A plant that fills woven sacks needs a machine to take them from the end of its line and stack them on pallets all round it. People now lift 25 to 50 kg sacks by hand, many hundreds a shift. We need a four-axis palletizing robot arm with its own sack gripper and whatever fixes it to the floor. Sacks are about 600 × 400 × 130 mm and must stay level from pick to drop. The hall is dusty and is hosed down at weekends. Customers will also fit their own tools, so the tool face follows the standard pattern below.

The drives' cabinet stands apart and supplies 400 V three-phase and 24 V. The plant gives air at 6 bar.

The maker is a machine builder with a machining shop and a regular iron foundry. It can hob and harden gears but cannot grind tooth flanks, and its deburring tumbler takes only short pieces.

| Target or limit | Value |
|---|---|
| Payload, gripper included | 180 kg |
| Reach, swing axis to tool axis | 3.15 m |
| Stacking at 2.5 m from the swing axis | from a 150 mm pallet on the floor to 2.0 m high |
| Headings served | the full circle |
| Speed of swing and both arms | at least 110°/s |
| Speed of tool rotation | at least 250°/s |
| Heaviest sack held in a fast swing | 50 kg |
| Floor taken by the feet | at most 1.1 × 1.1 m |
| Mass without sack | at most 2,400 kg |
| Tool face | ISO 9409-1-125-6-M10: six M10 on a 125 mm circle, 80 H7 centre, 160 h8 spigot |
| Electrical enclosures | IP67 |
| Volume | 400 a year |

The designer's answer:

**What the sacks and the circle demand**

The worst static case is 180 kg at 3.15 m. The worst moving case is the same load stopped from full speed. The tool must stay level, so only four motions need drives: swing, two arms and tool rotation.

A gantry would keep loads level easily, but its legs would stand round the pallets, far outside 1.1 m square. A column with two arms fits. The lower arm is 1,280 mm and the upper 1,350 mm. The shoulder sits 300 mm ahead of the swing axis and the tool axis 260 mm ahead of the wrist. With the elbow opened to its limit of 160°, shoulder to wrist is 2,590 mm, so the reach is 300 + 2,590 + 260 = 3,150 mm.

**Why it stands on a table**

At 2.5 m out, with the upper arm raised to its 20° limit, the wrist rises 1,551 mm above the shoulder. Bolted to the floor, the tines would then clear only 1.69 m. A 770 mm stand lifts that to 2.46 m, and the arm still gets down to the first layer. The stand is welded from S235: 150 mm square legs under a 35 mm top. The seats for the robot's feet are milled after welding.

**Keeping motors out of the arm**

A motor and reducer at the elbow would weigh about 93 kg and add 93 × 9.81 × 1.28 = 1,170 N m at the shoulder. Both arm drives therefore sit at the shoulder, one on each cheek of the frame. The left one turns the lower arm. The right one turns a 480 mm crank, and a rear rod carries its motion to the upper arm's tail.

A driven wrist pivot would also hang its weight at the far end. Two levelling rods do the job instead, through a link at the elbow. Payload and wrist, some 270 kg at 260 mm, put 690 N m into them. At the worst angles the levers shrink to 148 mm for the lower rod and 121 mm for the upper, giving 4.7 and 5.7 kN before acceleration.

**Torque at each axis**

The main motors give 28 N m each and the wrist motor 7 N m. I count 85% gear efficiency and cap each drive at its reducer's rating. Link masses are estimates.

- *Swing:* ratio 184, 4,380 N m rated and 10,950 N m peak. It carries only inertia, an estimated 3,600 kg m² stretched out, so it can accelerate at about 3 rad/s².
- *Lower arm:* ratio 192, 4,410 N m rated. About 480 kg at the elbow and the arm's own 180 kg make 7,100 N m when level. The drive alone cannot hold that.
- *Upper arm:* the same drive. Payload and wrist make 270 × 9.81 × 1.35 = 3,580 N m, and the arm itself adds some 480. That leaves about 8% in hand.
- *Tool:* ratio 81, 480 N m rated and 1,200 N m peak.

**A spring balancer for the lower arm**

A drive that holds 7,100 N m alone would need a larger reducer than the other arm's; a counterweight would also have to be swung. I use a spring balancer from the elbow to a pin 275 mm above the shoulder. Two nested springs, wound to opposite hands so their coils cannot mesh, pull 8 kN upright and 18.7 kN at 85° of lean. There the lever is 273 mm, so they give 5,100 N m. The drive is left with at most about 2,500 N m, near 55°. The springs are shot-peened silicon-chrome wire, ground at the ends and preset.

**Stopping a full turn**

A fixed stop takes its own width out of the circle. Here a peg under the frame tips a 40 mm pin 23° to either side, which frees ±180°. At peak torque the pin takes 10,950 / 0.325 = 34 kN. In a crash at speed it is meant to bend and be replaced. Polyurethane buffers end the arms' travels, and two dampers on the lower arm guard the elbow angle.

**Iron for the links, bar for the pins**

At 400 sets a year, wooden or resin patterns suit the large pieces. Base, frame, both arms, crank, rear rod, link and wrist housing are sand cast in ductile iron. Welded arms would need many plates, jigs and stress relief for closed boxes that a core forms at once. Casting asks for draft, 4 mm of stock on machined faces, and openings that support the cores. The lower arm's walls thicken into the elbow fork, because each swing twists it.

The arms' shafts and pins are turned from 42CrMo4. Brackets and flat covers are laser cut; hatch cover, connector panel and gripper plate are too long for the tumbler and get a 0.5 mm chamfer. The one gear pair made in-house, module 2.5 with 27 and 133 teeth, must run on hobbed flanks. It is case-hardened, and only bores and faces are ground. At peak the teeth carry 70 N m / 33.75 mm = 2.1 kN over 24 mm of face.

**Pivots**

Elbow and wrist turn on pairs of tapered roller bearings, set by lock nuts. The rear rod has spherical roller bearings, since at full reach its lever is only 480 × sin 20° = 164 mm and it carries about 24 kN. The levelling rods have needle bearings. Reducers, motors with brakes and resolvers, bearings, seals, cylinders and valves are bought.

**Holding a sack**

Two jaws with eight tines each close under the sack, and two cylinders press it down. A 50 kg sack in a fast swing, with the clamp on, needs an estimated 62 N m. A 50 mm cylinder on each jaw would push 1,180 N at 69 mm, or 82 N m, and a third in hand is too little against a thrown sack. The jaw cylinders are therefore 63 mm: 1,870 N × 69 mm = 129 N m, twice the need. They are 75 mm square, and the pair's extra weight, about 1 kg, comes off the payload. A vacuum head would be lighter, but woven cloth leaks.

**Cables through a turning column**

The harness rises through a 120 mm bore on the swing axis. A half turn over 420 mm of free cable is 430° per metre, so every cable there is at most 4.4 mm thick, each motor phase separate. The air hose turns in a swivel. The wrist's cables go on inside both arms. The resolver board sits in a sealed room in the base, under a hatch.

**Assembly and service**

The robot is built on trestles with its base open underneath: swing drive and frame first, then lower arm with crank, shoulder reducers, upper arm, rear rod and wrist. The harness is pulled in before the clips, the motor covers and the hatch close. Link and levelling rods follow, then the balancer, which is closed in a press and held by two jack screws while it is hung. The robot goes onto the anchored stand, and the gripper last.

Gauge pins in reamed holes restore each axis's zero. Four buttons release the brakes singly. Oil plugs and grease nipples are reached from outside.

**Check against the brief**

- Payload 180 kg: the static torque is covered on the other axes with the estimated masses, but not yet shown on the upper arm, where 4,410 N m against 4,060 leaves only 8%. The links are to be weighed; if they use that up, the upper arm must be cast lighter or its reducer go up a size. Casting stresses under full acceleration are to be tested.
- Reach: met, 3,150 mm.
- Stacking: met, 2.46 m at 2.5 m out. The lowest layer needs 2.08 m from shoulder to wrist, of 2.59 m available.
- Full circle: met, ±180°.
- Speed: met for tool rotation, 300°/s at 4,050 motor rpm of 4,500 allowed. Swing and arms reach 130°/s at up to 4,170 rpm, but raising the full payload at full reach would ask 4,060 N m × 2.27 rad/s / 0.85 = 10.8 kW of a 5.5 kW motor, so their speed under load is to be tested. Even 110°/s takes 9.2 kW there, or 4,060 / (192 × 0.85) = 25 N m at 3,530 rpm. That is under the motor's 28 N m, and 5.5 kW is its continuous rating, while a full 140° lift lasts 1.3 s; the motor is therefore ordered to hold 28 N m for 2 s up to 3,600 rpm, and to be no wider than 175 mm, as the lower levelling rod passes close by.
- 50 kg sack: to be tested, 129 N m against an estimated 62.
- Feet: met, 990 mm square. Sixteen bonded M20 anchors hold them down; their pull in a stop from full speed is still to be worked out for the plant's floor.
- Mass: about 2,100 kg by estimate, to be weighed.
- Tool face: met, with six M10 on a 125 mm circle, an 80 H7 centre and a 160 h8 spigot.
- IP67: to be tested on the board room and terminal boxes. The motors, power socket, valve coils, slip rings and jaw switches are not specified to it yet, and must be ordered so.
- Volume: the processes suit 400 a year; not costed.

The weak spots are mine to own. The upper arm's drive has little static margin. The trunk cables work close to their 450° per metre limit, so a sample trunk must pass a twisting endurance test before release. The upper arm's elbow hubs may hold small shrinkage voids, so the first castings are X-rayed. Short cast edges are deburred by hand before paint.

design.py (build123d, millimetres) builds the pieces and their assembly, and ends with product, the parts list, where each made piece names the folder of its shop programs. Its other words: bodies: what moves as one, the first standing still; joins: how the copies of a body hold; joints: a tree, each at 0 in the pose drawn; loops: pins that close a linkage; couples: gears, screws, belts and cables; followers: pushed along until they touch; springs: their two ends; order: each copy with the way it comes from, and how far; show: about six seconds of the product at work; stands: false if it is held, hung or bolted down; mounted: what a wall, door or bench holds; pushed: stays until it is moved on; yearly: how many are made in a year; spec: the ratings, loads, sizes and flows of such a product; drives: what moves each axis; tools: tool points with their payload; harnesses: wires and cables with their ends, holds and runs, cut to length. Part 1 of 5:

FILE: design.py
"""Four-axis palletizing robot, 180 kg at 3.15 m, on its stand and with its sack gripper.

In each link's own frame X points forward, Y to the robot's left and Z up.
"""
import math
from bisect import bisect
from functools import cache
from typing import NamedTuple

from build123d import *


class Cut(NamedTuple):
    """Equal machined features at spots on a face whose normal points out of the metal."""
    name: str
    kind: str  # faced, bored, sunk, grooved, backfaced (both sides of a gap), drilled, reamed, tapped (blind) or threaded (through)
    face: Plane
    d: float
    depth: float  # of a faced pad: the height that is cleared over it
    spots: tuple = ((0, 0),)
    pitch: float = 0  # of a fine thread
    cored: float = 0  # the opening that is there beforehand
    edge: float = 0  # the chamfer on a sunk seat whose mouth the hand meets


class Flank(NamedTuple):
    """A cast pad that is milled flat with the side of an end mill; its face's X runs across the spindle."""
    name: str
    face: Plane
    width: float
    height: float


class Round(NamedTuple):
    """A turned piece along Z: steps of (diameter, length) or (thread, length, pitch)."""
    start: float
    outside: tuple
    inside: tuple = ()
    edge: float = 0.5
    cone: tuple = ()  # width and height of a cone at the upper end


class Reducer(NamedTuple):
    """A two-stage cycloidal reducer; heights run from its output face toward the motor."""
    bore: float
    carrier: float
    race: float
    body: float
    flange: float
    case_z: tuple
    flange_z: tuple
    disc_z: tuple
    bearing_w: float
    planet_z: tuple
    pins: int
    crank_r: float
    sun: float
    module: float
    case_bolts: tuple  # thread, spots
    carrier_bolts: tuple
    dowels: tuple  # diameter, spots
    drain: tuple = ()  # diameter, spot, bore and cord of its O-ring


class Gland(NamedTuple):
    """A cable gland, measured from the face that it is screwed against."""
    thread: tuple  # diameter, length, pitch
    flats: float
    height: float
    bore: float


class Motor(NamedTuple):
    """An AC servo motor; heights run from its flange toward its cover."""
    square: float
    diagonal: float
    bolt_r: float
    bolt: int
    shaft: tuple  # diameter, length, key, end thread
    bearing: tuple
    stator: tuple  # outside, bore, length
    length: float


def polar(r, angle):
    return r * math.cos(math.radians(angle)), r * math.sin(math.radians(angle))


def ring(r, count, first=0):
    return tuple(polar(r, first + 360 * k / count) for k in range(count))


def grid(xs, ys):
    return tuple((x, y) for x in xs for y in ys)


def top(z, x=0, y=0):
    return Plane((x, y, z), (1, 0, 0), (0, 0, 1))


def under(z, x=0, y=0):
    return Plane((x, y, z), (1, 0, 0), (0, 0, -1))


def left(y, x=0, z=0):
    return Plane((x, y, z), (1, 0, 0), (0, 1, 0))


def right(y, x=0, z=0):
    return Plane((x, y, z), (1, 0, 0), (0, -1, 0))


def radial(r, angle, z, x=0):
    return Plane(Vector(*polar(r, angle), z) + Vector(x, 0), (*polar(1, angle + 90), 0), (*polar(1, angle), 0))


def both(y, x=0, z=0):
    return left(y, x, z), right(-y, x, z)


def buffer_face(side, angle, r):
    """The drafted seat under a buffer whose top lies on a ray from the shoulder."""
    c, s = polar(1, angle)
    along, out = Vector(c, 0, s), Vector(-s, 0, c) * math.copysign(1, c)
    return Plane(Vector(SHOULDER_X, side * BUFFER_Y, SHOULDER_Z) + along * r - out * BUFFER[2], along, out - Vector(0, side * math.tan(math.radians(DRAFT))))


def stud_seat(name, face, stud, through=0):
    """The pilot bore and the thread that take a screwed-in stub shaft."""
    (thread, screwed, pitch), (pilot, guided) = stud.outside[:2]
    return [Cut(f"{name} pilot", "bored", face, round(pilot), guided + 1),
            Cut(f"{name} thread", "threaded" if through else "tapped", face.offset(-guided - 1), thread, through - guided - 1 if through else screwed + 3, pitch=pitch)]


def dowel_holes(face, gear):
    """A pilot centres a link on its reducer's carrier; the one diamond pin that clocks it is pressed in here."""
    d, spots = gear.dowels
    shank, length = DIAMOND_PINS[d][2:]
    return Cut("dowel hole", "bored" if shank > 10 else "reamed", face, shank, length + 1, spots)


def fork_cheeks():
    return Cut("inner fork faces", "backfaced", left(FORK_IN, -CRANK), FORK_BOSS + 8, 2 * FORK_IN, cored=FORK_BORE)


def circlip_groove(face, size, spots=((0, 0),)):
    bore, groove, thickness, _ = size
    return Cut("circlip groove", "grooved", face.offset(thickness + CIRCLIP_PLAY), groove, thickness + CIRCLIP_PLAY, spots, cored=bore)


def grease_way(face, wall):
    return Cut("grease nipple", "threaded", face, 6, wall + 0.5)


def clamp_holes(faces, depth, spots):
    """Holes along Y at spots (x, z), through which a casting is screwed down for milling."""
    return [Cut("clamp holes", "drilled", face, CLEAR[6], depth, [(x, -face.z_dir.Y * z) for x, z in spots]) for face in faces]


# ---------------------------------------------------------------- axes and links
SHOULDER_X, SHOULDER_Z = SHOULDER = 300, 815
LOWER_ARM, UPPER_ARM, CRANK = 1280, 1350, 480
FLANGE_X, FLANGE_DROP = 260, 250
REAR_LEVER, FRONT_LEVER = polar(380, 155), polar(440, 44)  # the levelling parallelograms
UPPER_ROD_Y, LOWER_ROD_Y = -190, -375  # the lower rod passes the motor flange while the buffer gives
BALANCER_Y, ANCHOR_Z = 275, 275
BASE_HEADING, SWING, LEAN, DIP, TWIST = 90, 76, 5, 34, 8
SWING_RANGE, LEAN_RANGE, DIP_RANGE, TWIST_RANGE = (-180, 180), (-42, 85), (-20, 120), (-300, 300)
FOLD_RANGE = 20, 160  # the angle between the arms

# ---------------------------------------------------------------- shop practice
DRAFT, STOCK, LEAD_IN = 1.5, 4, 0.8
EDGE_BREAK = 1.5  # what milling leaves of the bevel that is cast round a face
PLATE_EDGE = 0.5  # the chamfer round a laser-cut plate that is too long for the tumbler
PITCH = {3: 0.5, 4: 0.7, 5: 0.8, 6: 1, 8: 1.25, 10: 1.5, 12: 1.75, 16: 2, 20: 2.5, 24: 3}
CLEAR = {3: 3.4, 4: 4.5, 5: 5.5, 6: 6.6, 8: 9, 10: 11, 12: 13.5, 16: 17.5, 20: 22, 24: 28}
TAP_LEAD = 3  # pitches drilled beyond a blind thread
DRILL_POINT, REAM_LEAD = 118, 0.5
TIGHT, SNUG = 0.05, 0.02  # the press of a tapered bearing's cup, and of a ring whose clearance is not set afterwards
CIRCLIP_PLAY = 0.15
GAUGE_D = 10  # each axis is zeroed by a gauge pin through a pair of reamed holes
REST_FLAT = 4  # off the top of castings that are machined upside down

# ---------------------------------------------------------------- drives
SWING_GEAR = Reducer(138, 430, 464, 500, 570, (65, 220), (115, 205), (104, 168), 24, (197, 215), 58, 150, 170, 2.5,
                     (12, ring(268, 24, 7.5)), (16, tuple(polar(165, a + b) for a in (60, 180, 300) for b in (-30, -18, -6, 6, 18, 30))),
                     (20, (polar(165, 120),)), (12, polar(195, 0), 16, 3))
ARM_GEAR = Reducer(56, 260, 296, 328, 376, (6, 121), (87, 111), (41, 89), 23, (122, 136), 60, 88, 42, 2,
                   (12, ring(177, 16, 11.25)), (16, tuple(polar(112, a + b) for a in (60, 180, 300) for b in (-13, 0, 13))), (20, (polar(105, 30),)))
WRIST_DRAIN_R, WRIST_DRAIN_ANGLE = 52, 105
WRIST_GEAR = Reducer(36, 124, 144, 160, 196, (4, 60), (21, 37), (22, 46), 10, (62, 72), 40, 45, 30, 1.5,
                     (8, ring(89, 12, 15)), (10, tuple(polar(51, a + b) for a in (60, 180, 300) for b in (-15, 15))),
                     (10, (polar(52, 222),)), (5, polar(WRIST_DRAIN_R, WRIST_DRAIN_ANGLE), 7, 2))
SWING_STAGE = 37.34  # from the centre sleeve to the carrier
CARRIER_PILOT = 90, 5
DIAMOND_PINS = {20: (15, 5, 12, 18), 10: (10, 2.5, 6, 9)}  # DIN 6321 form C, by its g6 head: height, width of the lands, n6 shank and its length
FACE_RINGS, FACE_CORD, FACE_SQUEEZE = (247, 107), 3, 0.8  # O-rings on both sides of the arm carriers' through bolts
ECCENTRIC, DISC_GAP = 1.5, 2
SCALLOP_D, SCALLOP_H = 30, 50
MAIN_MOTOR = Motor(175, 180, 100, 10, (24, 55, 8, 8), (30, 62, 16), (156, 92, 112), 220)
WRIST_MOTOR = Motor(130, 128, 72.5, 8, (16, 45, 5, 6), (20, 47, 14), (114, 66, 64), 170)
MAIN_TORQUE, WRIST_TORQUE, TORQUE_PER_AMP = 28, 7, 1.4
SWING_RATING, ARM_RATING, WRIST_RATING = 4900, 4410, 600  # of the reducers
SPIGOT_D, SPIGOT_H, SHAFT_COLLAR, MOTOR_FLANGE_T = 110, 5, 7, 16
TERMINAL_BOX_H, COVER_H, COVER_WALL, COVER_SCREW, COVER_INSET = 30, 14, 4, 5, 9
GLAND_W, GLAND_L, GLAND_Z = 36, 14, 14  # the boss in the terminal box
MOTOR_GLAND = Gland((25, 8, 1.5), 29, 26, 15)
END_WASHER_T, INPUT_HUB = 4, 20
MODULE, WHEEL_TEETH, PINION_TEETH, BACKLASH = 2.5, 133, 27, 0.12
GEAR_HRC, GEAR_CASE = 60, 0.5  # such flanks bear some 1400 MPa; the peak torque puts 720 on them
WHEEL_Z, WHEEL_W, WHEEL_BORE = 415, 24, 156
WHEEL_BOLTS = ring(93, 6)
PINION_W = 27
SWING_MOTOR_ANGLE = 122
SWING_MOTOR_AT = polar(MODULE * (WHEEL_TEETH + PINION_TEETH) / 2, SWING_MOTOR_ANGLE)
PINION = Round(-56, ((MODULE * (PINION_TEETH + 2), PINION_W), (44, 22)), ((24, 49),))
WHEEL_CUTS = [Cut("pilot", "bored", top(WHEEL_W), WHEEL_BORE, WHEEL_W, cored=WHEEL_BORE - 8),
              Cut("screw seats", "sunk", top(WHEEL_W), 15, 9, WHEEL_BOLTS),
              Cut("screw holes", "drilled", top(WHEEL_W - 9), CLEAR[8], WHEEL_W - 8, WHEEL_BOLTS)]

# ---------------------------------------------------------------- pivots
# Bearings and seals: bore, outside, width. Lock nuts to DIN 981: thread, pitch, outside, width. Circlips to DIN 472: bore, groove, thickness, width.
ELBOW_BEARING, LINK_BEARING, WRIST_BEARING = (60, 100, 30), (50, 80, 20), (40, 68, 19)
CRANK_BEARING, ROD_BEARING, NEEDLE_BEARING = (130, 200, 33), (40, 80, 28), (30, 47, 30)
CENTRE_BEARING, SWIVEL_BEARING = (150, 190, 20), (30, 62, 16)
EYE_BEARING, EYE_RING_W, EYE_BALL = (40, 62, 28), 22, 53
EYE_CIRCLIP, ROD_CIRCLIP = (62, 65, 2, 5.5), (80, 83.5, 2.5, 7)
ELBOW_SEAL, ELBOW_SHIELD, WRIST_SEAL, NEEDLE_SEAL, TUBE_SEAL = (75, 90, 8), (56, 100, 7), (48, 62, 8), (40, 47, 4), (130, 150, 10)
KM6, KM8, KM10, KM12 = (30, 1.5, 45, 7), (40, 1.5, 58, 9), (50, 1.5, 70, 11), (60, 2, 80, 11)
LINK_SEAL, CAP_T = (56, 80, 8), 8
END_FLOAT = 1  # between a ring and its shoulder, where it floats or a lock nut sets the preload
ELBOW_HALF, TIP_HALF, FORK_HALF, FORK_IN = 88, 62, 66, 29.5  # machined faces of the upper arm's hubs and of the rear rod's forks
FORK_GAP, FORK_BOSS, FORK_BORE = 33, 72, 50  # half the cored gap of a fork, and the bosses in it that are faced through the bore
EAR_Y, WRIST_HUB_Y = 156, 128
ELBOW_COLLAR, WRIST_COLLAR, PIN_COLLAR = 18, 24, 7
# Abutments: shaft shoulders for the 33112 and the 32008, the housing's for the 32010, and the room that their cages need beside the rings.
ELBOW_SHOULDER, WRIST_SHOULDER, LINK_SHOULDER, CAGE_ROOM = 66, 45, 73, 5
NEEDLE_TRACK, NEEDLE_SHOULDER = 35, (34, 1.5)  # the outside of the NA6906's inner ring, and the nose that clamps this ring alone
LINK_HUB = -197, -318
LINK_SEATS = -227, -273  # shoulders of the link's two bearings
# The stub shafts are tightened by a hexagon socket: M36 to 850 N m, M24 to 300 N m.
SOCKET_AF, SOCKET_PILOT, CHIP_ROOM = {36: 22, 24: 17}, 0.5, 4
ELBOW_STUB = (36, 28, 2), (49.98, 24), (ELBOW_SEAL[0], ELBOW_COLLAR - CAGE_ROOM), (ELBOW_SHOULDER, CAGE_ROOM - END_FLOAT), (60, 30), (60, 13, 2)
EYE_JOURNAL = (48, 8), (40, 27), (40, 13, 1.5)
ELBOW_SHAFT = Round(-52, ELBOW_STUB)
LINK_SHAFT = Round(-52, (*ELBOW_STUB, (56, 59), (50, 85), (50, 14, 1.5)))
WRIST_SHAFT = Round(-35, ((24, 21, 2), (31.98, 14), (WRIST_SEAL[0], WRIST_COLLAR - CAGE_ROOM), (WRIST_SHOULDER, CAGE_ROOM - END_FLOAT), (40, 19), (40, 12, 1.5)))
ANCHOR_Y, EYE_STEP_Y = 246, BALANCER_Y - EYE_BEARING[2] / 2 - EYE_JOURNAL[0][1]
ANCHOR_PIN = Round(-56, ((36, 28, 2), (49.98, 28), (76, EYE_STEP_Y - ANCHOR_Y), *EYE_JOURNAL))
TRUNNION_T, TRUNNION_SINK, TRUNNION_BOLTS = 16, 8, ring(62, 8, 22.5)  # the balancer shaft is flanged to the lower arm, and its pull passes the elbow bearings by
BALANCER_SHAFT = Round(-5, ((ELBOW_BEARING[1] - 0.1, 5), (148, TRUNNION_T), (64, EYE_STEP_Y - EAR_Y - TRUNNION_T), *EYE_JOURNAL))
TRUNNION_CUTS = [Cut("screw seats", "sunk", top(TRUNNION_T), 17.5, TRUNNION_SINK, TRUNNION_BOLTS),
                 Cut("screw holes", "drilled", top(TRUNNION_T - TRUNNION_SINK), CLEAR[10], TRUNNION_T - TRUNNION_SINK + 1, TRUNNION_BOLTS)]
LEVEL_PIN = Round(-40, ((24, 24, 2), (31.98, 16), (44, PIN_COLLAR), (30, 53), (30, 11, 1.5)))
SUPPORT_W, SUPPORT_RIM = 12, 3.8
SUPPORT_WASHER = Round(0, (NEEDLE_SHOULDER, (NEEDLE_SEAL[0], SUPPORT_W - SUPPORT_RIM - NEEDLE_SHOULDER[1]), (62, SUPPORT_RIM)), ((30.1, SUPPORT_W),), 0.3)
EYE_D, EYE_W, EYE_SOCKET, EYE_SHOULDER = 84, 46, 34, (43, 2)
EYE_SEAT = NEEDLE_BEARING[1] - SNUG, (EYE_W + NEEDLE_BEARING[2]) / 2  # bored when the rod is welded
LEVEL_EYE = Round(-EYE_W / 2, ((EYE_D, EYE_W),), ((NEEDLE_SEAL[1], EYE_W - EYE_SEAT[1] - EYE_SHOULDER[1]), (EYE_SHOULDER[0], EYE_SEAT[1] + EYE_SHOULDER[1])))
LEVEL_TUBE_D, LEVEL_TUBE_WALL = 42, 4
LEVEL_EYE_CUTS = [Cut("tube socket", "sunk", Plane.YZ.offset(EYE_D / 2), LEVEL_TUBE_D + 0.5, EYE_D / 2 - EYE_SOCKET),
                  grease_way(radial(EYE_D / 2, 180, 0), (EYE_D - EYE_SHOULDER[0]) / 2),
                  Cut("bearing seat", "bored", top(EYE_W / 2), *EYE_SEAT, cored=EYE_SHOULDER[0])]
PIN_REACH = PIN_COLLAR + SUPPORT_W + NEEDLE_BEARING[2] / 2  # from a boss to the middle of its rod
ROD_PIN = Round(-114, ((40, 62), (49.98, FORK_HALF - ROD_BEARING[2] / 2), (82, 7)))
ROD_PIN_SCREWS = ring(33, 3)
ROD_PIN_CUTS = [Cut("screw holes", "drilled", top(7), CLEAR[6], 8, ROD_PIN_SCREWS), Cut("end thread", "tapped", under(ROD_PIN.start), 12, 24)]
ROD_SLEEVE = Round(0, ((49.98, 48),), ((40.03, 36), (CLEAR[12], 12)))
WASHER_SEAT = 6
THRUST_WASHER = Round(-5.5, ((ROD_BEARING[1] + 0.06, 5.6), (96, 3.9)), ((50.2, 9.5),))

# ---------------------------------------------------------------- what holds the harness
TRUNK_D, BRANCH_D, ARM_BUNDLE_D = 30, 21, 18
TRUNK_GLAND, GLAND_NUT, GLAND_GRIP_Z = Gland((50, 15, 1.5), 54, 54, 29), (60, 6), 42  # the nut's flats and height; where the insert grips
CLIP_TAB, CLIP_T, CLIP_W = 12, 3, 15
LONG_POST, SHORT_POST, POST_AF, POST_THREAD, POST_STUD, POST_BOSS = 85, 40, 13, 16, 10, (19, 36)

# ---------------------------------------------------------------- stand
STAND_H, STAND_TOP, STAND_TOP_T, FOOT_SEAT = 770, 900, 35, 2  # the robot's feet stand in seats that are milled after welding
STAND_TOP_EDGE = 2  # the chamfer on its flame-cut edges
LEG, LEG_WALL, LEG_R, LEG_AT = 150, 8, 16, 355
FOOT, FOOT_T, ANCHOR_AT = 280, 20, 108
LEG_L = STAND_H + FOOT_SEAT - STAND_TOP_T - FOOT_T
RAIL_W, RAIL_H, RAIL_WALL, RAIL_R, RAIL_Z = 80, 60, 4, 8, 175
RAIL_L = 2 * LEG_AT - LEG
RAIL_CUTS = [Cut("vent", "drilled", under(-RAIL_H / 2), 6, RAIL_WALL + 1)]
GUSSET_T = 10
GUSSET = (12, 0), (56, 0), (56, 8), (8, 100), (0, 100), (0, 12)
AIR_UNIT_FACE, AIR_UNIT_SCREWS = Plane((-LEG / 2, 12, 668), (0, -1, 0), (-1, 0, 0)), grid((4,), (0, 22))
AIR_BOWLS, AIR_UNIT_HALF, AIR_UNIT_OUT, AIR_PORT_Y, BOWL_THREAD = (-35, 35), 80, 38, -35, (45, 8)
AIR_MAIN = -468, -185, 0  # where the supply hose comes out of the floor
LEG_CUTS = [Cut("vent", "drilled", Plane((-LEG / 2, 0, 290), (0, -1, 0), (-1, 0, 0)), 10, LEG_WALL + 1),
            Cut("air unit", "threaded", AIR_UNIT_FACE, 6, LEG_WALL, AIR_UNIT_SCREWS)]

# ---------------------------------------------------------------- base
BASE_H, BASE_HALF, BASE_REAR, BASE_WALL = 185, 425, -711, 18
SKIRT_Z, RIM_Z, BOX_Z, BOX_HALF, BOX_FRONT, SEAT_T = 30, 130, 212, 230, -250, 38
BASE_PLAN = (335, 190, 90), (165, 335, 90), (-165, 335, 90), (-335, 190, 90)  # the left half
BASE_CONE = (365, RIM_Z - 5), (250, 168), (228, 172), (226.5, BASE_H - EDGE_BREAK), (221, BASE_H + STOCK)
BASE_BOLTS = tuple(polar(400, q + s * a) for q in (0, 180) for s in (1, -1) for a in (42, 56))
SLEEVE_SPOTS = BASE_BOLTS[1], BASE_BOLTS[3]
SLEEVE_SEATS = SLEEVE_SPOTS[0], *((x, y + slot) for x, y in SLEEVE_SPOTS[1:] for slot in (-0.5, 0.5))  # one round, one slotted
BOLT_BOSS, BOLT_SEAT_Z, BASE_BOLT_L = 74, 92, 130
GUIDE_SLEEVE = Round(-10, ((34.97, 24),), ((25, 24),), 1)
SWING_GAUGE_AT = -266, -178  # in line through deck and base with axis 1 at zero
BASE_LUG, BASE_LUG_H = ((-300, 160, 20), (SWING_GAUGE_AT[0], -SWING_GAUGE_AT[1], 24)), 40
DRAIN_RIB, DRAIN_RIB_Z, DRAIN_FACE = (215, 310, -21, 21, 7), (135, 181), radial(310, 0, 162)
HATCH_X, HATCH, HATCH_RIM, HATCH_Z = -535, (250, 340), 28, 217
HATCH_SCREWS = grid((-131, 131), (-176, 176)) + grid((0,), (-184, 184)) + grid((-139, 139), (0,))
PANEL = Plane((BASE_REAR, 0, 118), (0, -1, 0), (-1, 0, 0))  # connector face
PANEL_SIZE, PANEL_WINDOW, PANEL_T = (380, 144), (330, 96), 4
PANEL_PAD = Flank("panel face", PANEL, *(size + 4 for size in PANEL_SIZE))
PANEL_SCREWS = grid(range(-160, 161, 80), (-62, 62))
FLOOR_SCREWS = grid((-280, -100, 100, 280), (-218, 218))
FLOOR_T, FLOOR_DRAINS, LID_T = 3, (10, grid((-200, 200), (-150, 150))), 6
GASKET_T, GASKET_FITTED = 2, 1.6
SOFT_T, SOFT_FITTED, SOFT_W = 4, 3, 9  # narrow gaskets of solid rubber, 40 Shore A, inside the line of their screws and spacers
GASKET_SPACER, SPACER_HOLE = (6.4, 10, SOFT_FITTED), 9.6
BULKHEAD, BULKHEAD_T, GROMMET_HOLE = Plane((-316, 0, 102), (0, -1, 0), (-1, 0, 0)), 16, 55  # shuts off the boards' room
BOX_FLOOR_Z, TRAY_Z, TRAY_T = 44, 50, 4
BREATHER_FACE = under(SKIRT_Z + 2, -668)  # lets condensate out of the boards' room
TRAY, TRAY_SCREWS, EARTH_AT = (-645, -465, -162, 162, 10), grid((-630, -480), (-147, 147)), (-435, 90)
CABLE_TUBE = Round(-10, ((148.14, 9.7), (137.96, 20.3), (130, 271)), ((120, 301),), 1)
TUBE_GROOVE = 133.2, 8, 12  # diameter, from, to
STOP_R, STOP_ANGLE, STOP_PAD_Z, STOP_D, STOP_RECESS = 325, 111, 152, 150, 6
STOP_FACE = Plane((*polar(STOP_R, STOP_ANGLE), STOP_PAD_Z), (*polar(1, STOP_ANGLE), 0), (0, 0, 1))
STOP_SCREWS = tuple(polar(62, a) for a in (60, 120, 240, 300))
BASE_CUTS = [Cut("feet", "faced", under(0), 80, 8, BASE_BOLTS),
             Cut("bolt holes", "sunk", under(0), CLEAR[24], BOLT_SEAT_Z + 1, BASE_BOLTS),
             Cut("sleeve seats", "bored", under(0), 35, 15, tuple((x, -y) for x, y in SLEEVE_SEATS), cored=CLEAR[24]),
             Cut("floor screws", "tapped", under(SKIRT_Z), 6, 12, FLOOR_SCREWS),
             Cut("carrier screw seats", "sunk", under(BASE_H - SEAT_T - 3), 27, 3, SWING_GEAR.carrier_bolts[1]),
             Cut("reducer seat", "faced", top(BASE_H), 460, 8, cored=124),
             Cut("tube seat", "bored", top(BASE_H), 148.05, 10, cored=124),
             Cut("carrier screws", "drilled", top(BASE_H), CLEAR[16], SEAT_T + 1, SWING_GEAR.carrier_bolts[1]),
             Cut("bolt seats", "sunk", top(RIM_Z), 50, RIM_Z - BOLT_SEAT_Z, BASE_BOLTS, edge=0.3),
             Cut("hatch rim", "faced", top(HATCH_Z, HATCH_X), 480, 8, cored=HATCH[0] - 10),
             Cut("hatch screws", "tapped", top(HATCH_Z, HATCH_X), 6, 14, HATCH_SCREWS),
             dowel_holes(top(BASE_H), SWING_GEAR),
             Cut("oil way", "drilled", top(BASE_H, *SWING_GEAR.drain[1]), SWING_GEAR.drain[0], BASE_H - DRAIN_FACE.origin.Z + 4),
             Cut("drain plug", "tapped", DRAIN_FACE, 16, 13, pitch=1.5),
             Cut("drain", "drilled", DRAIN_FACE, SWING_GEAR.drain[0] + 1, DRAIN_FACE.origin.X - SWING_GEAR.drain[1][0]),
             Cut("gauge hole", "reamed", top(BOX_Z + BASE_LUG_H, *SWING_GAUGE_AT), GAUGE_D, 20),
             Cut("stop pad", "faced", STOP_FACE.offset(STOP_RECESS), 176, 14),
             Cut("stop seat", "bored", STOP_FACE.offset(STOP_RECESS), STOP_D, STOP_RECESS),
             Cut("stop screws", "tapped", STOP_FACE, 12, 20, STOP_SCREWS),
             Cut("tray and earth screws", "tapped", top(TRAY_Z), 6, 11, (*TRAY_SCREWS, EARTH_AT)),
             Cut("panel screws", "tapped", PANEL, 6, 11, PANEL_SCREWS),
             Cut("grommet seat", "drilled", BULKHEAD, GROMMET_HOLE, BULKHEAD_T + 1),
             Cut("breather seat", "sunk", BREATHER_FACE.offset(2), 28, 2),
             Cut("breather", "threaded", BREATHER_FACE, 12, BOX_FLOOR_Z - BREATHER_FACE.origin.Z, pitch=1.5),
             Cut("earthing thread", "threaded", left(BASE_HALF, 0, 75), 12, BASE_WALL + 4)]
STAND_TOP_CUTS = [Cut("clamp holes", "drilled", top(FOOT_SEAT), CLEAR[6], STAND_TOP_T + 1, ring(200, 6)),
                  Cut("foot seats", "sunk", top(FOOT_SEAT), BOLT_BOSS + 8, FOOT_SEAT, BASE_BOLTS),
                  Cut("sleeve seats", "bored", top(0), 35, 10, SLEEVE_SPOTS), Cut("robot bolts", "threaded", top(0), 24, STAND_TOP_T - FOOT_SEAT, BASE_BOLTS)]

# ---------------------------------------------------------------- frame
# Outlines are belts round circles (x, z, radius), counter-clockwise; a negative radius fillets a hollow corner.
FRAME_Z = BASE_H + SWING_GEAR.flange_z[1]
GEAR_ROOM_Z, SWING_MOTOR_Z, DECK_Z, DECK_HALF = 444, 470, 480, 262
CHEEK_IN, CHEEK_MID, CHEEK_OUT, CHEEK_R = 215, 232, 295, 225
CASE_RECESS, CASE_ROOM = 23, 8  # the reducer's pilot is bored right through the cheek; further in, the casting is cored this far clear of it
HAUNCH_Y, HAUNCH_Z, CARRIER_Y = 134, 640, 185
DECK = (-270, 416, 20), (392, 416, 20), (408, DECK_Z - 16, 16), (-270, DECK_Z - 20, 20)
FRAME_RING = (285, FRAME_Z - 5.5), (292, FRAME_Z + EDGE_BREAK), (292, 425), (250, 462)
CHEEK = (75, 438, 40), (388, 438, 40), (*SHOULDER, CHEEK_R)
# The buffers of axes 2 and 3 are struck square, over their whole face, and an axis's peak torque puts 11 MPa on one at most
BUFFER, BUFFER_SCREWS, BUFFER_Y = (120, 50, 58, 8), grid((-30, 30), (0,)), 159  # length, width, height, thickness of its steel plate
# By side, front and rear: the angle of the struck face about the shoulder, the radius of its middle, and the radius that its seat runs out to.
BUFFER_SEATS = {1: ((-40, 206, 268), (220, 206, 360)), -1: ((-40, 206, 268), (215.3, 322, 384))}
BUFFER_FACES = [buffer_face(side, angle, r) for side, pair in BUFFER_SEATS.items() for angle, r, _ in pair]
HAUNCH_FOOT, HAUNCH_R = ((68, 440, 25), (395, 440, 25)), 10
HAUNCH_SADDLE = {1: ((345, HAUNCH_Z, -20), (255, HAUNCH_Z, -20)), -1: ((345, HAUNCH_Z, -20),)}
HAUNCH_POCKET = (105, 490, 24), (375, 490, 24), (400, 580, 24), (185, 580, 24), (107, 514, 24)
CHEEK_WINDOW = (252, 468, 33), (324, 468, 33)
LUG_Y, LUG_HOLES = (190, 224), ((356, 1068), (386, 1064), (380, 1040))
LEAN_GAUGE_AT, DIP_GAUGE_R, DIP_GAUGE = (156, 190), 290, 25  # in line with axis 2 at zero, and with axis 3 at this angle
LUG = (270, 1020, 25), (452, 945, 22), (450, 1022, 30), (SHOULDER_X, SHOULDER_Z + ANCHOR_Z, 52)
ROD_RELIEF, ROD_RELIEF_ANGLE = (218, 240, -70, 70, 0), 75  # a flat on the cheek lets the pull rod by while the buffer gives
FRAME_EAR_AT = SHOULDER_X + REAR_LEVER[0], SHOULDER_Z + REAR_LEVER[1]
FRAME_EAR = (*FRAME_EAR_AT, 46), (70, 890, -80), (112, 760, 25), (235, 1000, 25)
LIFT_Z = 436
EDGE_POCKET_ANGLE = 18
CENTRE_BEARING_Z, TUBE_SEAL_Z = WHEEL_Z + WHEEL_W + 1, 465
DECK_SEAT_Z = 475  # harness seats
BRACKET_FACE, BRACKET_SCREWS = top(DECK_SEAT_Z, 150, -50), grid((-30, 30), (0,))
DECK_CLIPS = (160, 80), (48, 93)
# A cover shuts the cable tube; the trunk leaves by a gland in its middle, and the air by a swivel beside it
TUBE_COVER_SCREWS, SWIVEL_X, SWIVEL_TAIL = ring(103, 5, SWING_MOTOR_ANGLE - 36), 47, 34
TUBE_COVER = tuple(circle for ear, hollow in zip(TUBE_COVER_SCREWS, ring(84, 5, SWING_MOTOR_ANGLE)) for circle in ((*ear, 9), (*hollow, -60)))
DECK_POCKET, DECK_POCKET_Z = (296, 388, -225, 225, 24), 448  # underneath
DECK_PLUGS, DECK_PLUG_Z = ((-165, -110), (-40, -195)), 466
CLAMP_HOLES = tuple(polar(196.5, a) for a in (-55, -35, -15, 5, *range(115, 240, 20)))  # behind the motor flanges
PEG_AT = polar(STOP_R, STOP_ANGLE - 180)
PEG_BOSS_Y = PEG_AT[1] - 46
PEG_BOSS = (-44, 396, 11.5), (44, 396, 11.5), (26, 462, 12), (-18, 462, 12), (-31, 420, -8)
PEG_POCKET = (126, 458, 20), (126, 486, 20)  # thins the metal behind the boss
STOP_PEG = Round(-56, ((36, 26, 2), (49.98, 30), (74, 117)), cone=(25, 59))  # its cone lies along the tipped stop pin
FRAME_CUTS = [Cut("reducer face", "faced", under(FRAME_Z), 590, 14, cored=480),
              Cut("reducer pilot", "bored", under(FRAME_Z), SWING_GEAR.body, 17, cored=490),
              Cut("case screws", "tapped", under(FRAME_Z), 12, 24, SWING_GEAR.case_bolts[1]),
              Cut("peg face", "faced", under(FRAME_Z, *PEG_AT), 176, 8),
              *stud_seat("peg", under(FRAME_Z, *PEG_AT), STOP_PEG),
              Cut("bearing relief", "sunk", under(GEAR_ROOM_Z), 178, CENTRE_BEARING_Z + CENTRE_BEARING[2] + END_FLOAT - GEAR_ROOM_Z, cored=138),
              Cut("bearing seat", "bored", under(GEAR_ROOM_Z), CENTRE_BEARING[1], CENTRE_BEARING_Z + CENTRE_BEARING[2] - GEAR_ROOM_Z, cored=178),
              Cut("seal seat", "bored", top(DECK_SEAT_Z), TUBE_SEAL[1], DECK_SEAT_Z - TUBE_SEAL_Z, cored=138),
              Cut("cover face", "faced", top(DECK_SEAT_Z), 228, 6, cored=138),
              Cut("cover screws", "tapped", top(DECK_SEAT_Z), 6, 14, TUBE_COVER_SCREWS),
              Cut("motor seat", "faced", top(SWING_MOTOR_Z, *SWING_MOTOR_AT), 228, 12),
              Cut("motor pilot", "bored", top(SWING_MOTOR_Z, *SWING_MOTOR_AT), SPIGOT_D, 28),
              Cut("motor screws", "tapped", top(SWING_MOTOR_Z, *SWING_MOTOR_AT), 10, 17, ring(MAIN_MOTOR.bolt_r, 4, 45)),
              Cut("bracket seat", "faced", BRACKET_FACE, 124, 5),
              Cut("bracket screws", "tapped", BRACKET_FACE, 6, 14, BRACKET_SCREWS),
              Cut("clip seats", "faced", top(DECK_SEAT_Z), 64, 6, DECK_CLIPS),
              Cut("clip screws", "tapped", top(DECK_SEAT_Z), 6, 14, DECK_CLIPS),
              Cut("plug seats", "sunk", top(DECK_Z), 30, DECK_Z - DECK_PLUG_Z, DECK_PLUGS),
              Cut("oil plugs", "threaded", top(DECK_PLUG_Z), 20, DECK_PLUG_Z - GEAR_ROOM_Z, DECK_PLUGS, 1.5),
              *(Cut("buffer threads", "tapped", face, 8, 14, BUFFER_SCREWS) for face in BUFFER_FACES),
              *(cut for face in both(CHEEK_OUT, *SHOULDER) for cut in (
                  Cut("case recess", "bored", face, ARM_GEAR.flange + 2, CASE_RECESS, cored=ARM_GEAR.body - 10),
                  Cut("case pilot", "bored", face.offset(-CASE_RECESS), ARM_GEAR.body, CHEEK_OUT - CASE_RECESS - CHEEK_IN + 1, cored=ARM_GEAR.body - 10),
                  Cut("flange screws", "tapped", face.offset(-CASE_RECESS), 12, 24, ARM_GEAR.case_bolts[1]))),
              *clamp_holes(both(CHEEK_OUT, *SHOULDER), CHEEK_OUT - CHEEK_IN + 1, CLAMP_HOLES),
              *(Cut("fork lift threads", "tapped", face, 20, 22) for face in (*both(DECK_HALF, -232, LIFT_Z), *both(CHEEK_OUT, 70, LIFT_Z + 2))),
              Cut("lug face", "faced", left(ANCHOR_Y, SHOULDER_X, SHOULDER_Z + ANCHOR_Z), 88, 8),
              *stud_seat("anchor", left(ANCHOR_Y, SHOULDER_X, SHOULDER_Z + ANCHOR_Z), ANCHOR_PIN, ANCHOR_Y - LUG_Y[0]),
              Cut("lug threads", "tapped", left(LUG_Y[1]), 8, 16, [(x, -z) for x, z in LUG_HOLES]),
              Cut("gauge hole", "reamed", top(DECK_Z - 4, *SWING_GAUGE_AT), GAUGE_D, 77),
              Cut("gauge hole", "reamed", left(LUG_Y[1], SHOULDER_X + LEAN_GAUGE_AT[0], SHOULDER_Z + LEAN_GAUGE_AT[1]), GAUGE_D, LUG_Y[1] - LUG_Y[0]),
              Cut("gauge hole", "reamed", right(8 - CHEEK_OUT, *SHOULDER), GAUGE_D, CHEEK_OUT - 8 - CHEEK_MID, [polar(DIP_GAUGE_R, 180 - DIP_GAUGE)]),
              Cut("ear face", "faced", right(LOWER_ROD_Y + PIN_REACH, *FRAME_EAR_AT), 80, 8),
              *stud_seat("rod pin", right(LOWER_ROD_Y + PIN_REACH, *FRAME_EAR_AT), LEVEL_PIN)]

# The motor flange lies on the reducer case at z = 0.
MOTOR_FLANGE_Y = CARRIER_Y + ARM_GEAR.flange_z[1]
MOTOR_SEAT, FLANGE_RIM, FLANGE_ROOM = 54, 27, 28
MOTOR_FLANGE = ((0, FLANGE_ROOM), (152, FLANGE_ROOM), (155.5, FLANGE_ROOM - 3), (160, -STOCK), (198.5, -STOCK), (200, FLANGE_ROOM), (197, FLANGE_RIM + 3), (167, FLANGE_RIM + 3),
                (163, 45), (124, 48), (120, MOTOR_SEAT + STOCK), (52, MOTOR_SEAT + STOCK), (50, 40), (0, 40))
OIL_PLUGS, PLUG_SEAT = ring(140, 2, 100), 42
MOTOR_FLANGE_CUTS = [Cut("joint face", "faced", under(0), 410, 8, cored=310),
                     Cut("gear room", "sunk", under(0), 319, FLANGE_ROOM - 1, cored=306),
                     Cut("case pilot", "bored", under(0), ARM_GEAR.body, 11, cored=316),
                     Cut("motor seat", "faced", top(MOTOR_SEAT), 250, 8, cored=100),
                     Cut("motor pilot", "bored", top(MOTOR_SEAT), SPIGOT_D, 28),
                     Cut("motor screws", "tapped", top(MOTOR_SEAT), 10, 17, ring(MAIN_MOTOR.bolt_r, 4, 45)),
                     Cut("screw seats", "sunk", top(FLANGE_RIM + 3), 19.5, 3, ARM_GEAR.case_bolts[1]),
                     Cut("case screws", "drilled", top(FLANGE_RIM), CLEAR[12], FLANGE_RIM + 1, ARM_GEAR.case_bolts[1]),
                     Cut("plug seats", "sunk", top(PLUG_SEAT + 7), 30, 7, OIL_PLUGS),
                     Cut("oil plugs", "threaded", top(PLUG_SEAT), 20, PLUG_SEAT - FLANGE_ROOM, OIL_PLUGS, 1.5)]

# ---------------------------------------------------------------- arms
# Rows: place along the arm, the two edges across it, half its width, corner radius.
LOWER_ROWS = ((-30, -130, 150, 122, 26), (110, -100, 212, 126, 32), (250, -62, 222, 128, 44), (450, -52, 212, 130, 52), (710, -54, 188, 133, 52),
              (940, -62, 162, 140, 46), (1100, -72, 132, 145, 36), (1280, -84, 86, 148, 26))
LOWER_ROOM = ((60, -60, 150, 66, 24), (150, -66, 196, 84, 24), (260, -46, 207, 113, 32), (450, -38, 198, 116, 39), (710, -40, 174, 119, 39),
              (900, -42, 142, 112, 50), (1000, -38, 118, 90, 45), (1090, -30, 100, 76, 24))  # the walls thicken into the ears
SEAM_RIB = 5, 8  # down the front of the lower arm: height, half width
LEG_DISC_R, LEG_IN, LEG_OUT, CROTCH_Z = 168, 88, 128, 135
HUB_R, NOSE_Y = 138, 184
EAR_R, EAR_IN, NOTCH_Z = 92, 92, 955
NOSE = (110, 20, 20), (250, 20, 20), (50, 100, 20)  # it strikes with the edge that lies on +X
NOSE_POCKET = (-70, 50, 26), (-200, 42, 12)  # inside the lower arm's rear one
# Dampers on its back meet the crank's fork and the upper arm's tail, a degree past each end of the angle between the arms
DAMPER, DAMPER_SCREWS, DAMPER_X = (80, 130, 38, 6), grid((-24, 24), (0,)), -62
DAMPER_PADS = [Flank("damper pad", Plane((DAMPER_X, 0, z + polar(CRANK, angle)[0]), (0, 0, 1), (-1, 0, 0)), DAMPER[0] + 4, DAMPER[1] + 4) for z, angle in zip((0, LOWER_ARM), FOLD_RANGE)]
# The harness posts lean toward the openings between the legs and between the ears, where hand and driver reach their clips
LOWER_POSTS = [Plane((x, ARM_BUNDLE_D / 2 + CLIP_TAB, z), (-s, 0, c), (c, 0, s)) for x, z, (c, s) in ((-46, 175, polar(1, -20)), (-34, 925, polar(1, 20)))]
LOWER_CUTS = [*clamp_holes(both(140), 35, grid((0, 60), (600, 900))),
              Cut("carrier face", "faced", left(CARRIER_Y), 2 * HUB_R + 6, 8, cored=70),
              Cut("carrier pilot", "bored", left(CARRIER_Y), CARRIER_PILOT[0], CARRIER_PILOT[1] + 1, cored=70),
              Cut("carrier screws", "tapped", left(CARRIER_Y), 16, 32, ARM_GEAR.carrier_bolts[1]),
              dowel_holes(left(CARRIER_Y), ARM_GEAR),
              Cut("gauge hole", "reamed", left(NOSE_Y, *LEAN_GAUGE_AT), GAUGE_D, 13),
              Cut("balancer shaft screws", "tapped", left(EAR_Y, 0, LOWER_ARM), 10, 25, TRUNNION_BOLTS),
              *(cut for face in both(EAR_Y, 0, LOWER_ARM) for cut in (
                  Cut("ear face", "faced", face, 162, 8, cored=80),
                  Cut("bearing seat", "bored", face, ELBOW_BEARING[1] - TIGHT, EAR_Y - ELBOW_HALF - ELBOW_COLLAR, cored=80),
                  Cut("seal seat", "bored", face.offset(ELBOW_HALF + ELBOW_COLLAR - EAR_Y), ELBOW_SEAL[1], 16, cored=80))),
              Cut("crank bearing seat", "bored", right(-LEG_OUT), CRANK_BEARING[1] + 0.03, CRANK_BEARING[2] + END_FLOAT, cored=184),
              *(Cut("damper threads", "threaded", flank.face, 8, 26, DAMPER_SCREWS) for flank in DAMPER_PADS),
              *(Cut("post thread", "tapped", face, 6, POST_STUD + 1) for face in LOWER_POSTS)]

UPPER_ROWS = ((-480, -48, 52, 60, 18), (-410, -30, 92, 62, 20), (-310, -12, 152, 67, 24), (-230, -10, 232, 74, 28), (-150, -22, 294, 80, 32), (-50, -48, 318, 83, 34),
              (50, -40, 312, 84, 34), (150, 18, 300, 84, 34), (280, 56, 282, 84, 34), (450, 68, 256, 82, 34), (620, 54, 226, 78, 34), (900, 6, 170, 70, 32),
              (1150, -38, 108, 62, 28), (1350, -62, 60, 56, 24))
UPPER_ROOM = ((-375, 36, 92, 42, 14), (-300, 16, 142, 52, 16), (-230, 8, 208, 58, 18), (-150, 0, 279, 68, 22), (-50, 56, 307, 73, 24), (50, 60, 302, 74, 24), (150, 40, 290, 74, 24), (280, 67, 272, 74, 24),
              (450, 78, 246, 72, 24), (620, 64, 216, 68, 24), (900, 16, 160, 60, 22), (1150, -25, 94, 48, 22), (1230, -28, 68, 36, 20), (1290, -26, 44, 20, 12))  # the walls thicken into the tip
ELBOW_HUB_R, TIP_R, FORK_R = 80, 68, 58
ARM_SLOTS = ((469, 161, 32), (632, 137, 32)), ((39, 216, 32), (203, 200, 32))
BELLY_GAP, BELLY_HALF = ((-95, -95, 35), (215, -95, 35), (215, 85, 35), (-95, 85, 35)), 34  # cable way with round ends
TIP_GAP, TIP_GAP_HALF = ((1300, -75, 30), (1425, -75, 30), (1425, 115, 30), (1245, 115, 30)), 25  # cable way with a round end
TAIL_GAP = (-570, -100, 15), (-250, -100, 15), (-250, -40, 15), (-410, 40, -20), (-440, 120, 15), (-570, 120, 15)
# The harness posts stand under the right slots and lean toward the left ones, where hand and driver reach their clips
UPPER_POSTS = [Plane(at, Vector(1, 0, 0) + Vector(0, -s, c) * rise, (0, c, s)) for at, rise, (c, s) in (((190, -56, 150), 0.3, polar(1, 17)), ((620, -54, 88), -0.15, polar(1, 17)))]
ARM_PAD, ARM_PAD_Y = ((1085, 48), (1125, 40)), 68  # for the user's equipment
UPPER_CUTS = [*clamp_holes(both(85), 46, ((-200, 60), (-100, 130), (1200, 25))),
              *(cut for face in both(ELBOW_HALF) for cut in (Cut("elbow face", "faced", face, 140, 8), *stud_seat("elbow", face, LINK_SHAFT, ELBOW_HALF - BELLY_HALF + 1))),
              *(cut for face in both(TIP_HALF, UPPER_ARM) for cut in (Cut("wrist face", "faced", face, 110, 8), *stud_seat("wrist", face, WRIST_SHAFT, TIP_HALF - TIP_GAP_HALF + 1))),
              *(cut for face in both(FORK_HALF, -CRANK) for cut in (Cut("fork face", "faced", face, 104, 8), Cut("rod pin", "bored", face, FORK_BORE, FORK_HALF - FORK_IN + STOCK + 1))),
              fork_cheeks(),
              Cut("pin screws", "tapped", left(FORK_HALF, -CRANK), 6, 12, ROD_PIN_SCREWS),
              *(Cut("equipment threads", "threaded", face, 8, 20, [(x, -face.z_dir.Y * z) for x, z in ARM_PAD]) for face in both(ARM_PAD_Y)),
              *(Cut("post thread", "tapped", face, 6, POST_STUD + 1) for face in UPPER_POSTS)]

CRANK_MID, CRANK_IN, CRANK_OUT = -156, -132, -184  # its web
CRANK_RIB, CRANK_RIB_Y = ((-230, -5, 54), (-278, -8, 50)), -208  # thickens the neck against the rod's offset pull
CRANK_WEB = (0, 0, HUB_R - 2), (-270, 48, -200), (-CRANK, 0, FORK_R + 8), (-395, -52, 48), (-240, -62, -150)
CRANK_HORN = (-CRANK, 0, FORK_R + 4), (-395, -52, 44), (-312, -30, 38), (-385, 8, -60)
CRANK_POCKET = (-CRANK, 0, 40), (-392, -48, 26)
CRANK_GAP = (-570, -105, 12), (-460, -105, 12), (-405, -18, -20), (-250, 44, 12), (-250, 100, 12), (-570, 100, 12)
JOURNAL_END, JOURNAL = -LEG_OUT + CRANK_BEARING[2], (CRANK_BEARING[0] + SNUG, CRANK_BEARING[2])  # the bearing's outer ring floats in the lower arm
CRANK_CUTS = [*clamp_holes([right(CRANK_RIB_Y)], CRANK_IN - CRANK_RIB_Y + 1, grid((-205, -225, -245), (-25, 15))),
              Cut("carrier face", "faced", right(-CARRIER_Y), 2 * HUB_R + 6, 8, cored=70),
              Cut("carrier pilot", "bored", right(-CARRIER_Y), CARRIER_PILOT[0], CARRIER_PILOT[1] + 1, cored=70),
              Cut("carrier screws", "tapped", right(-CARRIER_Y), 16, 32, ARM_GEAR.carrier_bolts[1]),
              dowel_holes(right(-CARRIER_Y), ARM_GEAR),
              Cut("gauge hole", "reamed", right(CRANK_RIB_Y, -DIP_GAUGE_R), GAUGE_D, 15),
              Cut("fork face", "faced", left(FORK_HALF, -CRANK), 104, 8),
              Cut("rod pin", "bored", left(FORK_HALF, -CRANK), FORK_BORE, 2 * FORK_HALF + 2),
              fork_cheeks(),
              Cut("pin screws", "tapped", left(FORK_HALF, -CRANK), 6, 12, ROD_PIN_SCREWS),
              Cut("journal end", "faced", left(JOURNAL_END), 150, 8, cored=70)]

REAR_ROD_HALF, REAR_ROD_EYE, REAR_ROD_DEPTH, REAR_ROD_BLEND = 25, 56, 62, 200
REAR_ROD_EYES = grid((0,), (-LOWER_ARM / 2, LOWER_ARM / 2))
REAR_ROD_CUTS = [*clamp_holes([left(REAR_ROD_HALF)], 2 * REAR_ROD_HALF, grid((0,), (100, LOWER_ARM - 100))),
                 *(Cut("eye faces", "faced", face, 120, 8, REAR_ROD_EYES, cored=64) for face in both(REAR_ROD_HALF, 0, LOWER_ARM / 2)),
                 Cut("shoulders", "sunk", left(REAR_ROD_HALF, 0, LOWER_ARM / 2), 73, 2 * REAR_ROD_HALF - WASHER_SEAT + 1, REAR_ROD_EYES, cored=64),
                 Cut("bearing seats", "bored", left(REAR_ROD_HALF, 0, LOWER_ARM / 2), ROD_BEARING[1] - SNUG, REAR_ROD_HALF + ROD_BEARING[2] / 2, REAR_ROD_EYES, cored=73),
                 circlip_groove(left(ROD_BEARING[2] / 2, 0, LOWER_ARM / 2), ROD_CIRCLIP, REAR_ROD_EYES),
                 Cut("washer seats", "bored", right(-REAR_ROD_HALF, 0, LOWER_ARM / 2), ROD_BEARING[1] - SNUG, WASHER_SEAT, REAR_ROD_EYES, cored=64),
                 *(grease_way(radial(REAR_ROD_EYE, 180, z), REAR_ROD_EYE - ROD_BEARING[1] / 2) for z in (0, LOWER_ARM))]

LINK_MID, LINK_RIM, LINK_WEB = -258, 24, 8
LINK = (0, 0, 70), (*FRONT_LEVER, 46), (-30, 215, -600), (*REAR_LEVER, 46)
LINK_POCKET = (0, 0, 40), (240, 255, 16), (-26, 186, -620), (-262, 152, 16)

LINK_CUTS = [*clamp_holes([left(LINK_MID + LINK_WEB)], 2 * LINK_WEB + 1, grid((-130, -60, 10, 80), (125,))),
             Cut("hub face", "faced", left(LINK_HUB[0]), 130, 8, cored=68),
             Cut("cage room", "sunk", left(LINK_HUB[0]), LINK_SHOULDER, LINK_HUB[0] - LINK_SEATS[0] + CAGE_ROOM, cored=68),
             Cut("inner bearing seat", "bored", left(LINK_HUB[0]), LINK_BEARING[1] - TIGHT, LINK_HUB[0] - LINK_SEATS[0], cored=LINK_SHOULDER),
             Cut("front boss", "faced", left(UPPER_ROD_Y - PIN_REACH, *FRONT_LEVER), 80, 8),
             *stud_seat("front pin", left(UPPER_ROD_Y - PIN_REACH, *FRONT_LEVER), LEVEL_PIN),
             Cut("hub face", "faced", right(LINK_HUB[1]), 130, 8, cored=68),
             Cut("cage room", "sunk", right(LINK_HUB[1]), LINK_SHOULDER, LINK_SEATS[1] - LINK_HUB[1] + CAGE_ROOM, cored=68),
             Cut("outer bearing seat", "bored", right(LINK_HUB[1]), LINK_BEARING[1] - TIGHT, LINK_SEATS[1] - LINK_HUB[1], cored=LINK_SHOULDER),
             Cut("rear boss", "faced", right(LOWER_ROD_Y + PIN_REACH, *REAR_LEVER), 80, 8),
             *stud_seat("rear pin", right(LOWER_ROD_Y + PIN_REACH, *REAR_LEVER), LEVEL_PIN)]

# ---------------------------------------------------------------- wrist
TOOL_FLANGE_T = 28
WRIST_GEAR_Z = TOOL_FLANGE_T - FLANGE_DROP
BARREL_Z, BARREL_R, WRIST_ROOM_Z, WRIST_MOTOR_Z = WRIST_GEAR_Z + WRIST_GEAR.flange_z[1], 104, -144, -118
PLATE_IN, PLATE_MID, PLATE_OUT = 86, 100, 124
WRIST_BRIDGE = (150, -165, 16), (280, -165, 16), (280, -137, 16), (110, -137, 16)
WRIST_FORK = (0, 0, 66), (125, -140, 42), (262, -150, 32), (235, -108, 30)
WRIST_LEVER = (0, 0, 66), (125, -140, 42), (272, -150, 32), (*FRONT_LEVER, 46), (105, 20, -40)
LEVER_RECESS, LEVER_RECESS_Y = ((112, -62, 16), (256, -92, 16), (290, 190, 12)), -110
STAY_SCREWS, STAY_Z = grid((-30, -6), (0,)), -140
WRIST_POSTS = top(-124, 142, 0), top(-82, 232, 104)
WRIST_PLUG_FACE = radial(BARREL_R, 0, -155, FLANGE_X)
WRIST_CLAMPS, BRIDGE_HOLES = grid((220, 260), (-40, 20, 80)), grid((125,), (-45, 45))
WRIST_CUTS = [*clamp_holes([right(-PLATE_OUT)], PLATE_OUT - PLATE_IN + 1, WRIST_CLAMPS),
              Cut("clamp holes", "drilled", top(-121), CLEAR[6], 52, BRIDGE_HOLES),
              Cut("reducer face", "faced", under(BARREL_Z, FLANGE_X), 214, 10, cored=140),
              Cut("reducer pilot", "bored", under(BARREL_Z, FLANGE_X), WRIST_GEAR.body, WRIST_ROOM_Z - BARREL_Z - 4.5, cored=148),
              Cut("case screws", "tapped", under(BARREL_Z, FLANGE_X), 8, 17, WRIST_GEAR.case_bolts[1]),
              Cut("motor seat", "faced", top(WRIST_MOTOR_Z, FLANGE_X), 140, 9, grid((-26, 0, 26), (0,))),
              Cut("motor pilot", "bored", top(WRIST_MOTOR_Z, FLANGE_X), SPIGOT_D, WRIST_MOTOR_Z - WRIST_ROOM_Z + 1),
              Cut("motor screws", "tapped", top(WRIST_MOTOR_Z, FLANGE_X), 8, 17, ring(WRIST_MOTOR.bolt_r, 4, 45)),
              *(cut for face in both(WRIST_HUB_Y) for cut in (
                  Cut("hub face", "faced", face, 110, 8, cored=52),
                  Cut("bearing seat", "bored", face, WRIST_BEARING[1] - TIGHT, WRIST_HUB_Y - TIP_HALF - WRIST_COLLAR, cored=52),
                  Cut("seal seat", "bored", face.offset(TIP_HALF + WRIST_COLLAR - WRIST_HUB_Y), WRIST_SEAL[1], 20, cored=52))),
              Cut("stay screws", "tapped", left(PLATE_OUT, FLANGE_X, STAY_Z), 6, 13, STAY_SCREWS),
              *(cut for face in WRIST_POSTS for cut in (Cut("post seat", "sunk", face.offset(22), 18, 22), Cut("post thread", "tapped", face, 6, 13))),
              Cut("oil plug", "threaded", WRIST_PLUG_FACE, 10, 25, pitch=1),
              Cut("gauge hole", "reamed", radial(BARREL_R, 0, BARREL_Z + 12, FLANGE_X), GAUGE_D, 12),
              Cut("lever boss", "faced", right(UPPER_ROD_Y + PIN_REACH, *FRONT_LEVER), 80, 8),
              *stud_seat("rod pin", right(UPPER_ROD_Y + PIN_REACH, *FRONT_LEVER), LEVEL_PIN)]
# The tool face is ISO 9409-1-125-6-M10: 160 h8 outside, 80 H7 centre, six M10 and one 10 H7 pin hole on the 125 circle
TOOL_R, TOOL_SPIGOT, TOOL_PILOT, TOOL_STEP = 62.5, 160, 80, 8
TOOL_BOLTS, TOOL_DOWELS = ring(TOOL_R, 6, 30), ring(TOOL_R, 1)
# The centre locates the tool, and a straight diamond pin only clocks it: g6 head, its height and lands, n6 shank and its length
TOOL_PIN, TOOL_PIN_SINK = (10, 11, 2.5, 10, 9), 1
TOOL_FLANGE_R, TOOL_RIM_Z = 100, (TOOL_STEP + TOOL_FLANGE_T) / 2
TOOL_FLANGE = Round(0, ((TOOL_SPIGOT - 0.03, TOOL_STEP), (2 * TOOL_FLANGE_R, TOOL_FLANGE_T - TOOL_STEP), (WRIST_GEAR.bore - 0.02, 5)), ((TOOL_PILOT, TOOL_STEP),))
WRIST_DRAIN_FACE = radial(TOOL_FLANGE_R, WRIST_DRAIN_ANGLE, TOOL_RIM_Z)
TOOL_FLANGE_CUTS = [Cut("tool threads", "tapped", under(0), 10, 18, TOOL_BOLTS), Cut("pin hole", "reamed", under(0), 10, 10, TOOL_DOWELS),
                    Cut("screw seats", "sunk", under(0), 17.5, 13, WRIST_GEAR.carrier_bolts[1]),
                    Cut("carrier screws", "drilled", under(13), CLEAR[10], 16, WRIST_GEAR.carrier_bolts[1]),
                    dowel_holes(top(TOOL_FLANGE_T), WRIST_GEAR),
                    Cut("oil way", "drilled", top(TOOL_FLANGE_T, *WRIST_GEAR.drain[1]), WRIST_GEAR.drain[0], TOOL_FLANGE_T - TOOL_RIM_Z + 1),
                    Cut("drain plug", "tapped", WRIST_DRAIN_FACE, 10, 11, pitch=1),
                    Cut("drain", "drilled", WRIST_DRAIN_FACE, WRIST_GEAR.drain[0] + 1, TOOL_FLANGE_R - WRIST_DRAIN_R),
                    Cut("gauge hole", "reamed", radial(TOOL_FLANGE_R, 0, TOOL_RIM_Z), GAUGE_D, 12)]  # a two-pin gauge spans this and the barrel's with axis 4 at zero

# ---------------------------------------------------------------- balancer
# The can's pieces are measured from the elbow, the rod's from the anchor pin.
CAN_D, CAN_BORE, CAN_THREAD, CAN_END, PULL_ROD_D = 200, 184, 188, -745, 90
BALANCER_CAN = Round(CAN_END, ((CAN_D, 681),), ((CAN_BORE, 651), (CAN_THREAD + 0.5, 8), (CAN_THREAD, 22, 2)))
BALANCER_LID = Round(-82, ((CAN_THREAD, 18, 2), (CAN_D, 18)), ((60.2, 8),), cone=(26, 14))
LID_TOP, JACK_SCREW_L = -46, 30
LID_CUTS = [Cut("jack screws", "threaded", top(LID_TOP), 12, LID_TOP - BALANCER_LID.start, ring(62, 2, 45))]  # they hold the piston back while the balancer is hung or taken off
BALANCER_FLOOR = Round(CAN_END - 5, ((CAN_D, 5), (CAN_BORE - 0.2, 17)), ((98, 22),), 1)
VENT_CUTS = [Cut("vents", "drilled", under(BALANCER_FLOOR.start), 5, 23, ring(74, 4))]
EYE_HALF, BALANCER_EAR_R = 20, 48
EYE_CUTS = [Cut("shoulder", "sunk", left(EYE_HALF), 56, 2 * EYE_HALF),
            Cut("bearing seat", "bored", left(EYE_HALF), EYE_BEARING[1] - SNUG, EYE_HALF + EYE_RING_W / 2, cored=56), circlip_groove(left(EYE_RING_W / 2), EYE_CIRCLIP)]
BALANCER_EAR = (0, 0, BALANCER_EAR_R), (-62, LID_TOP, 0), (62, LID_TOP, 0)
BALANCER_EAR_CUTS = [*EYE_CUTS, grease_way(top(BALANCER_EAR_R), BALANCER_EAR_R - EYE_BEARING[1] / 2)]
GUIDE_SPIGOT, GUIDE_FLANGE_T = (102, 5), 8
GUIDE_RING = Round(CAN_END - 9, ((98.09, 26), GUIDE_SPIGOT), ((PULL_ROD_D + 0.6, 31),))  # clears the rod's paint
# A guide at each end centres the outer spring on its flange and holds the inner one straight: the coils between the two are too few to buckle.
SPRING_GUIDE = Round(0, ((141, GUIDE_FLANGE_T), (106, 140)), ((GUIDE_SPIGOT[0] - 0.2, GUIDE_SPIGOT[1] + 1), (PULL_ROD_D + 2, 142)), cone=(3, 12))
GUIDE_TUBE = Round(-820, ((56, 40), (60, 706)), ((48, 746),))
GUIDE_BUSH = Round(GUIDE_TUBE.start, ((69.7, 40),), ((55.91, 40),))
PULL_ROD = Round(71, ((PULL_ROD_D, 845),), ((74, 27, 2), (74.5, 8), (70, 770), (72, 40)))
PULL_ROD_CUTS = [grease_way(radial(PULL_ROD_D / 2, 180, 235), 10)]  # feeds the two bushes
PISTON_SEAT = 901
PISTON = Round(PISTON_SEAT - GUIDE_SPIGOT[1], (GUIDE_SPIGOT, (180, 15)), ((PULL_ROD_D + 0.2, 20),))
PISTON_BUSH = Round(876, ((72.09, 40),), ((60.5, 40),))
ROD_PLUG = Round(61, ((PULL_ROD_D, 10), (74, 24, 2)), ((38.3, 16), (54, 2), (SWIVEL_BEARING[1] - SNUG, 16)))  # only the swivel bearing's outer ring rests in it
ROD_PLUG_CUTS = [Cut("hook spanner holes", "drilled", radial(PULL_ROD_D / 2, angle, 66), 6, 6) for angle in (90, 270)]
ROD_EYE, ROD_EYE_FLAT = Round(0, ((PULL_ROD_D, 60), (38, 19), (30, 15), (30, 11, 1.5))), 92
ROD_EYE_CUTS = [*(Cut("flat", "faced", face, ROD_EYE_FLAT, 26) for face in both(EYE_HALF)), *EYE_CUTS,
                grease_way(radial(PULL_ROD_D / 2, 180, 0), (PULL_ROD_D - EYE_BEARING[1]) / 2)]
# The springs pull 8 kN with the arm upright and 19 kN at full lean. They are of silicon-chrome wire, ground at the ends, shot-peened and preset; grinding and presetting are not listed
# The outer one is wound right-hand and the inner one left-hand, so that their coils cannot mesh.
OUTER_SPRING, INNER_SPRING = (19, 180, 12, 820), (14, 136, 16.5, 834)  # wire, outside, coils, free length
SPRING_WIRE = "silicon-chrome 54SiCr6, hardened and tempered, 1750 MPa"
ELBOW_X, ELBOW_Z = polar(LOWER_ARM, 90 - LEAN)
BALANCER_L, BALANCER_TILT = math.hypot(ELBOW_X, ELBOW_Z - ANCHOR_Z), math.degrees(math.atan2(ELBOW_X, ELBOW_Z - ANCHOR_Z))
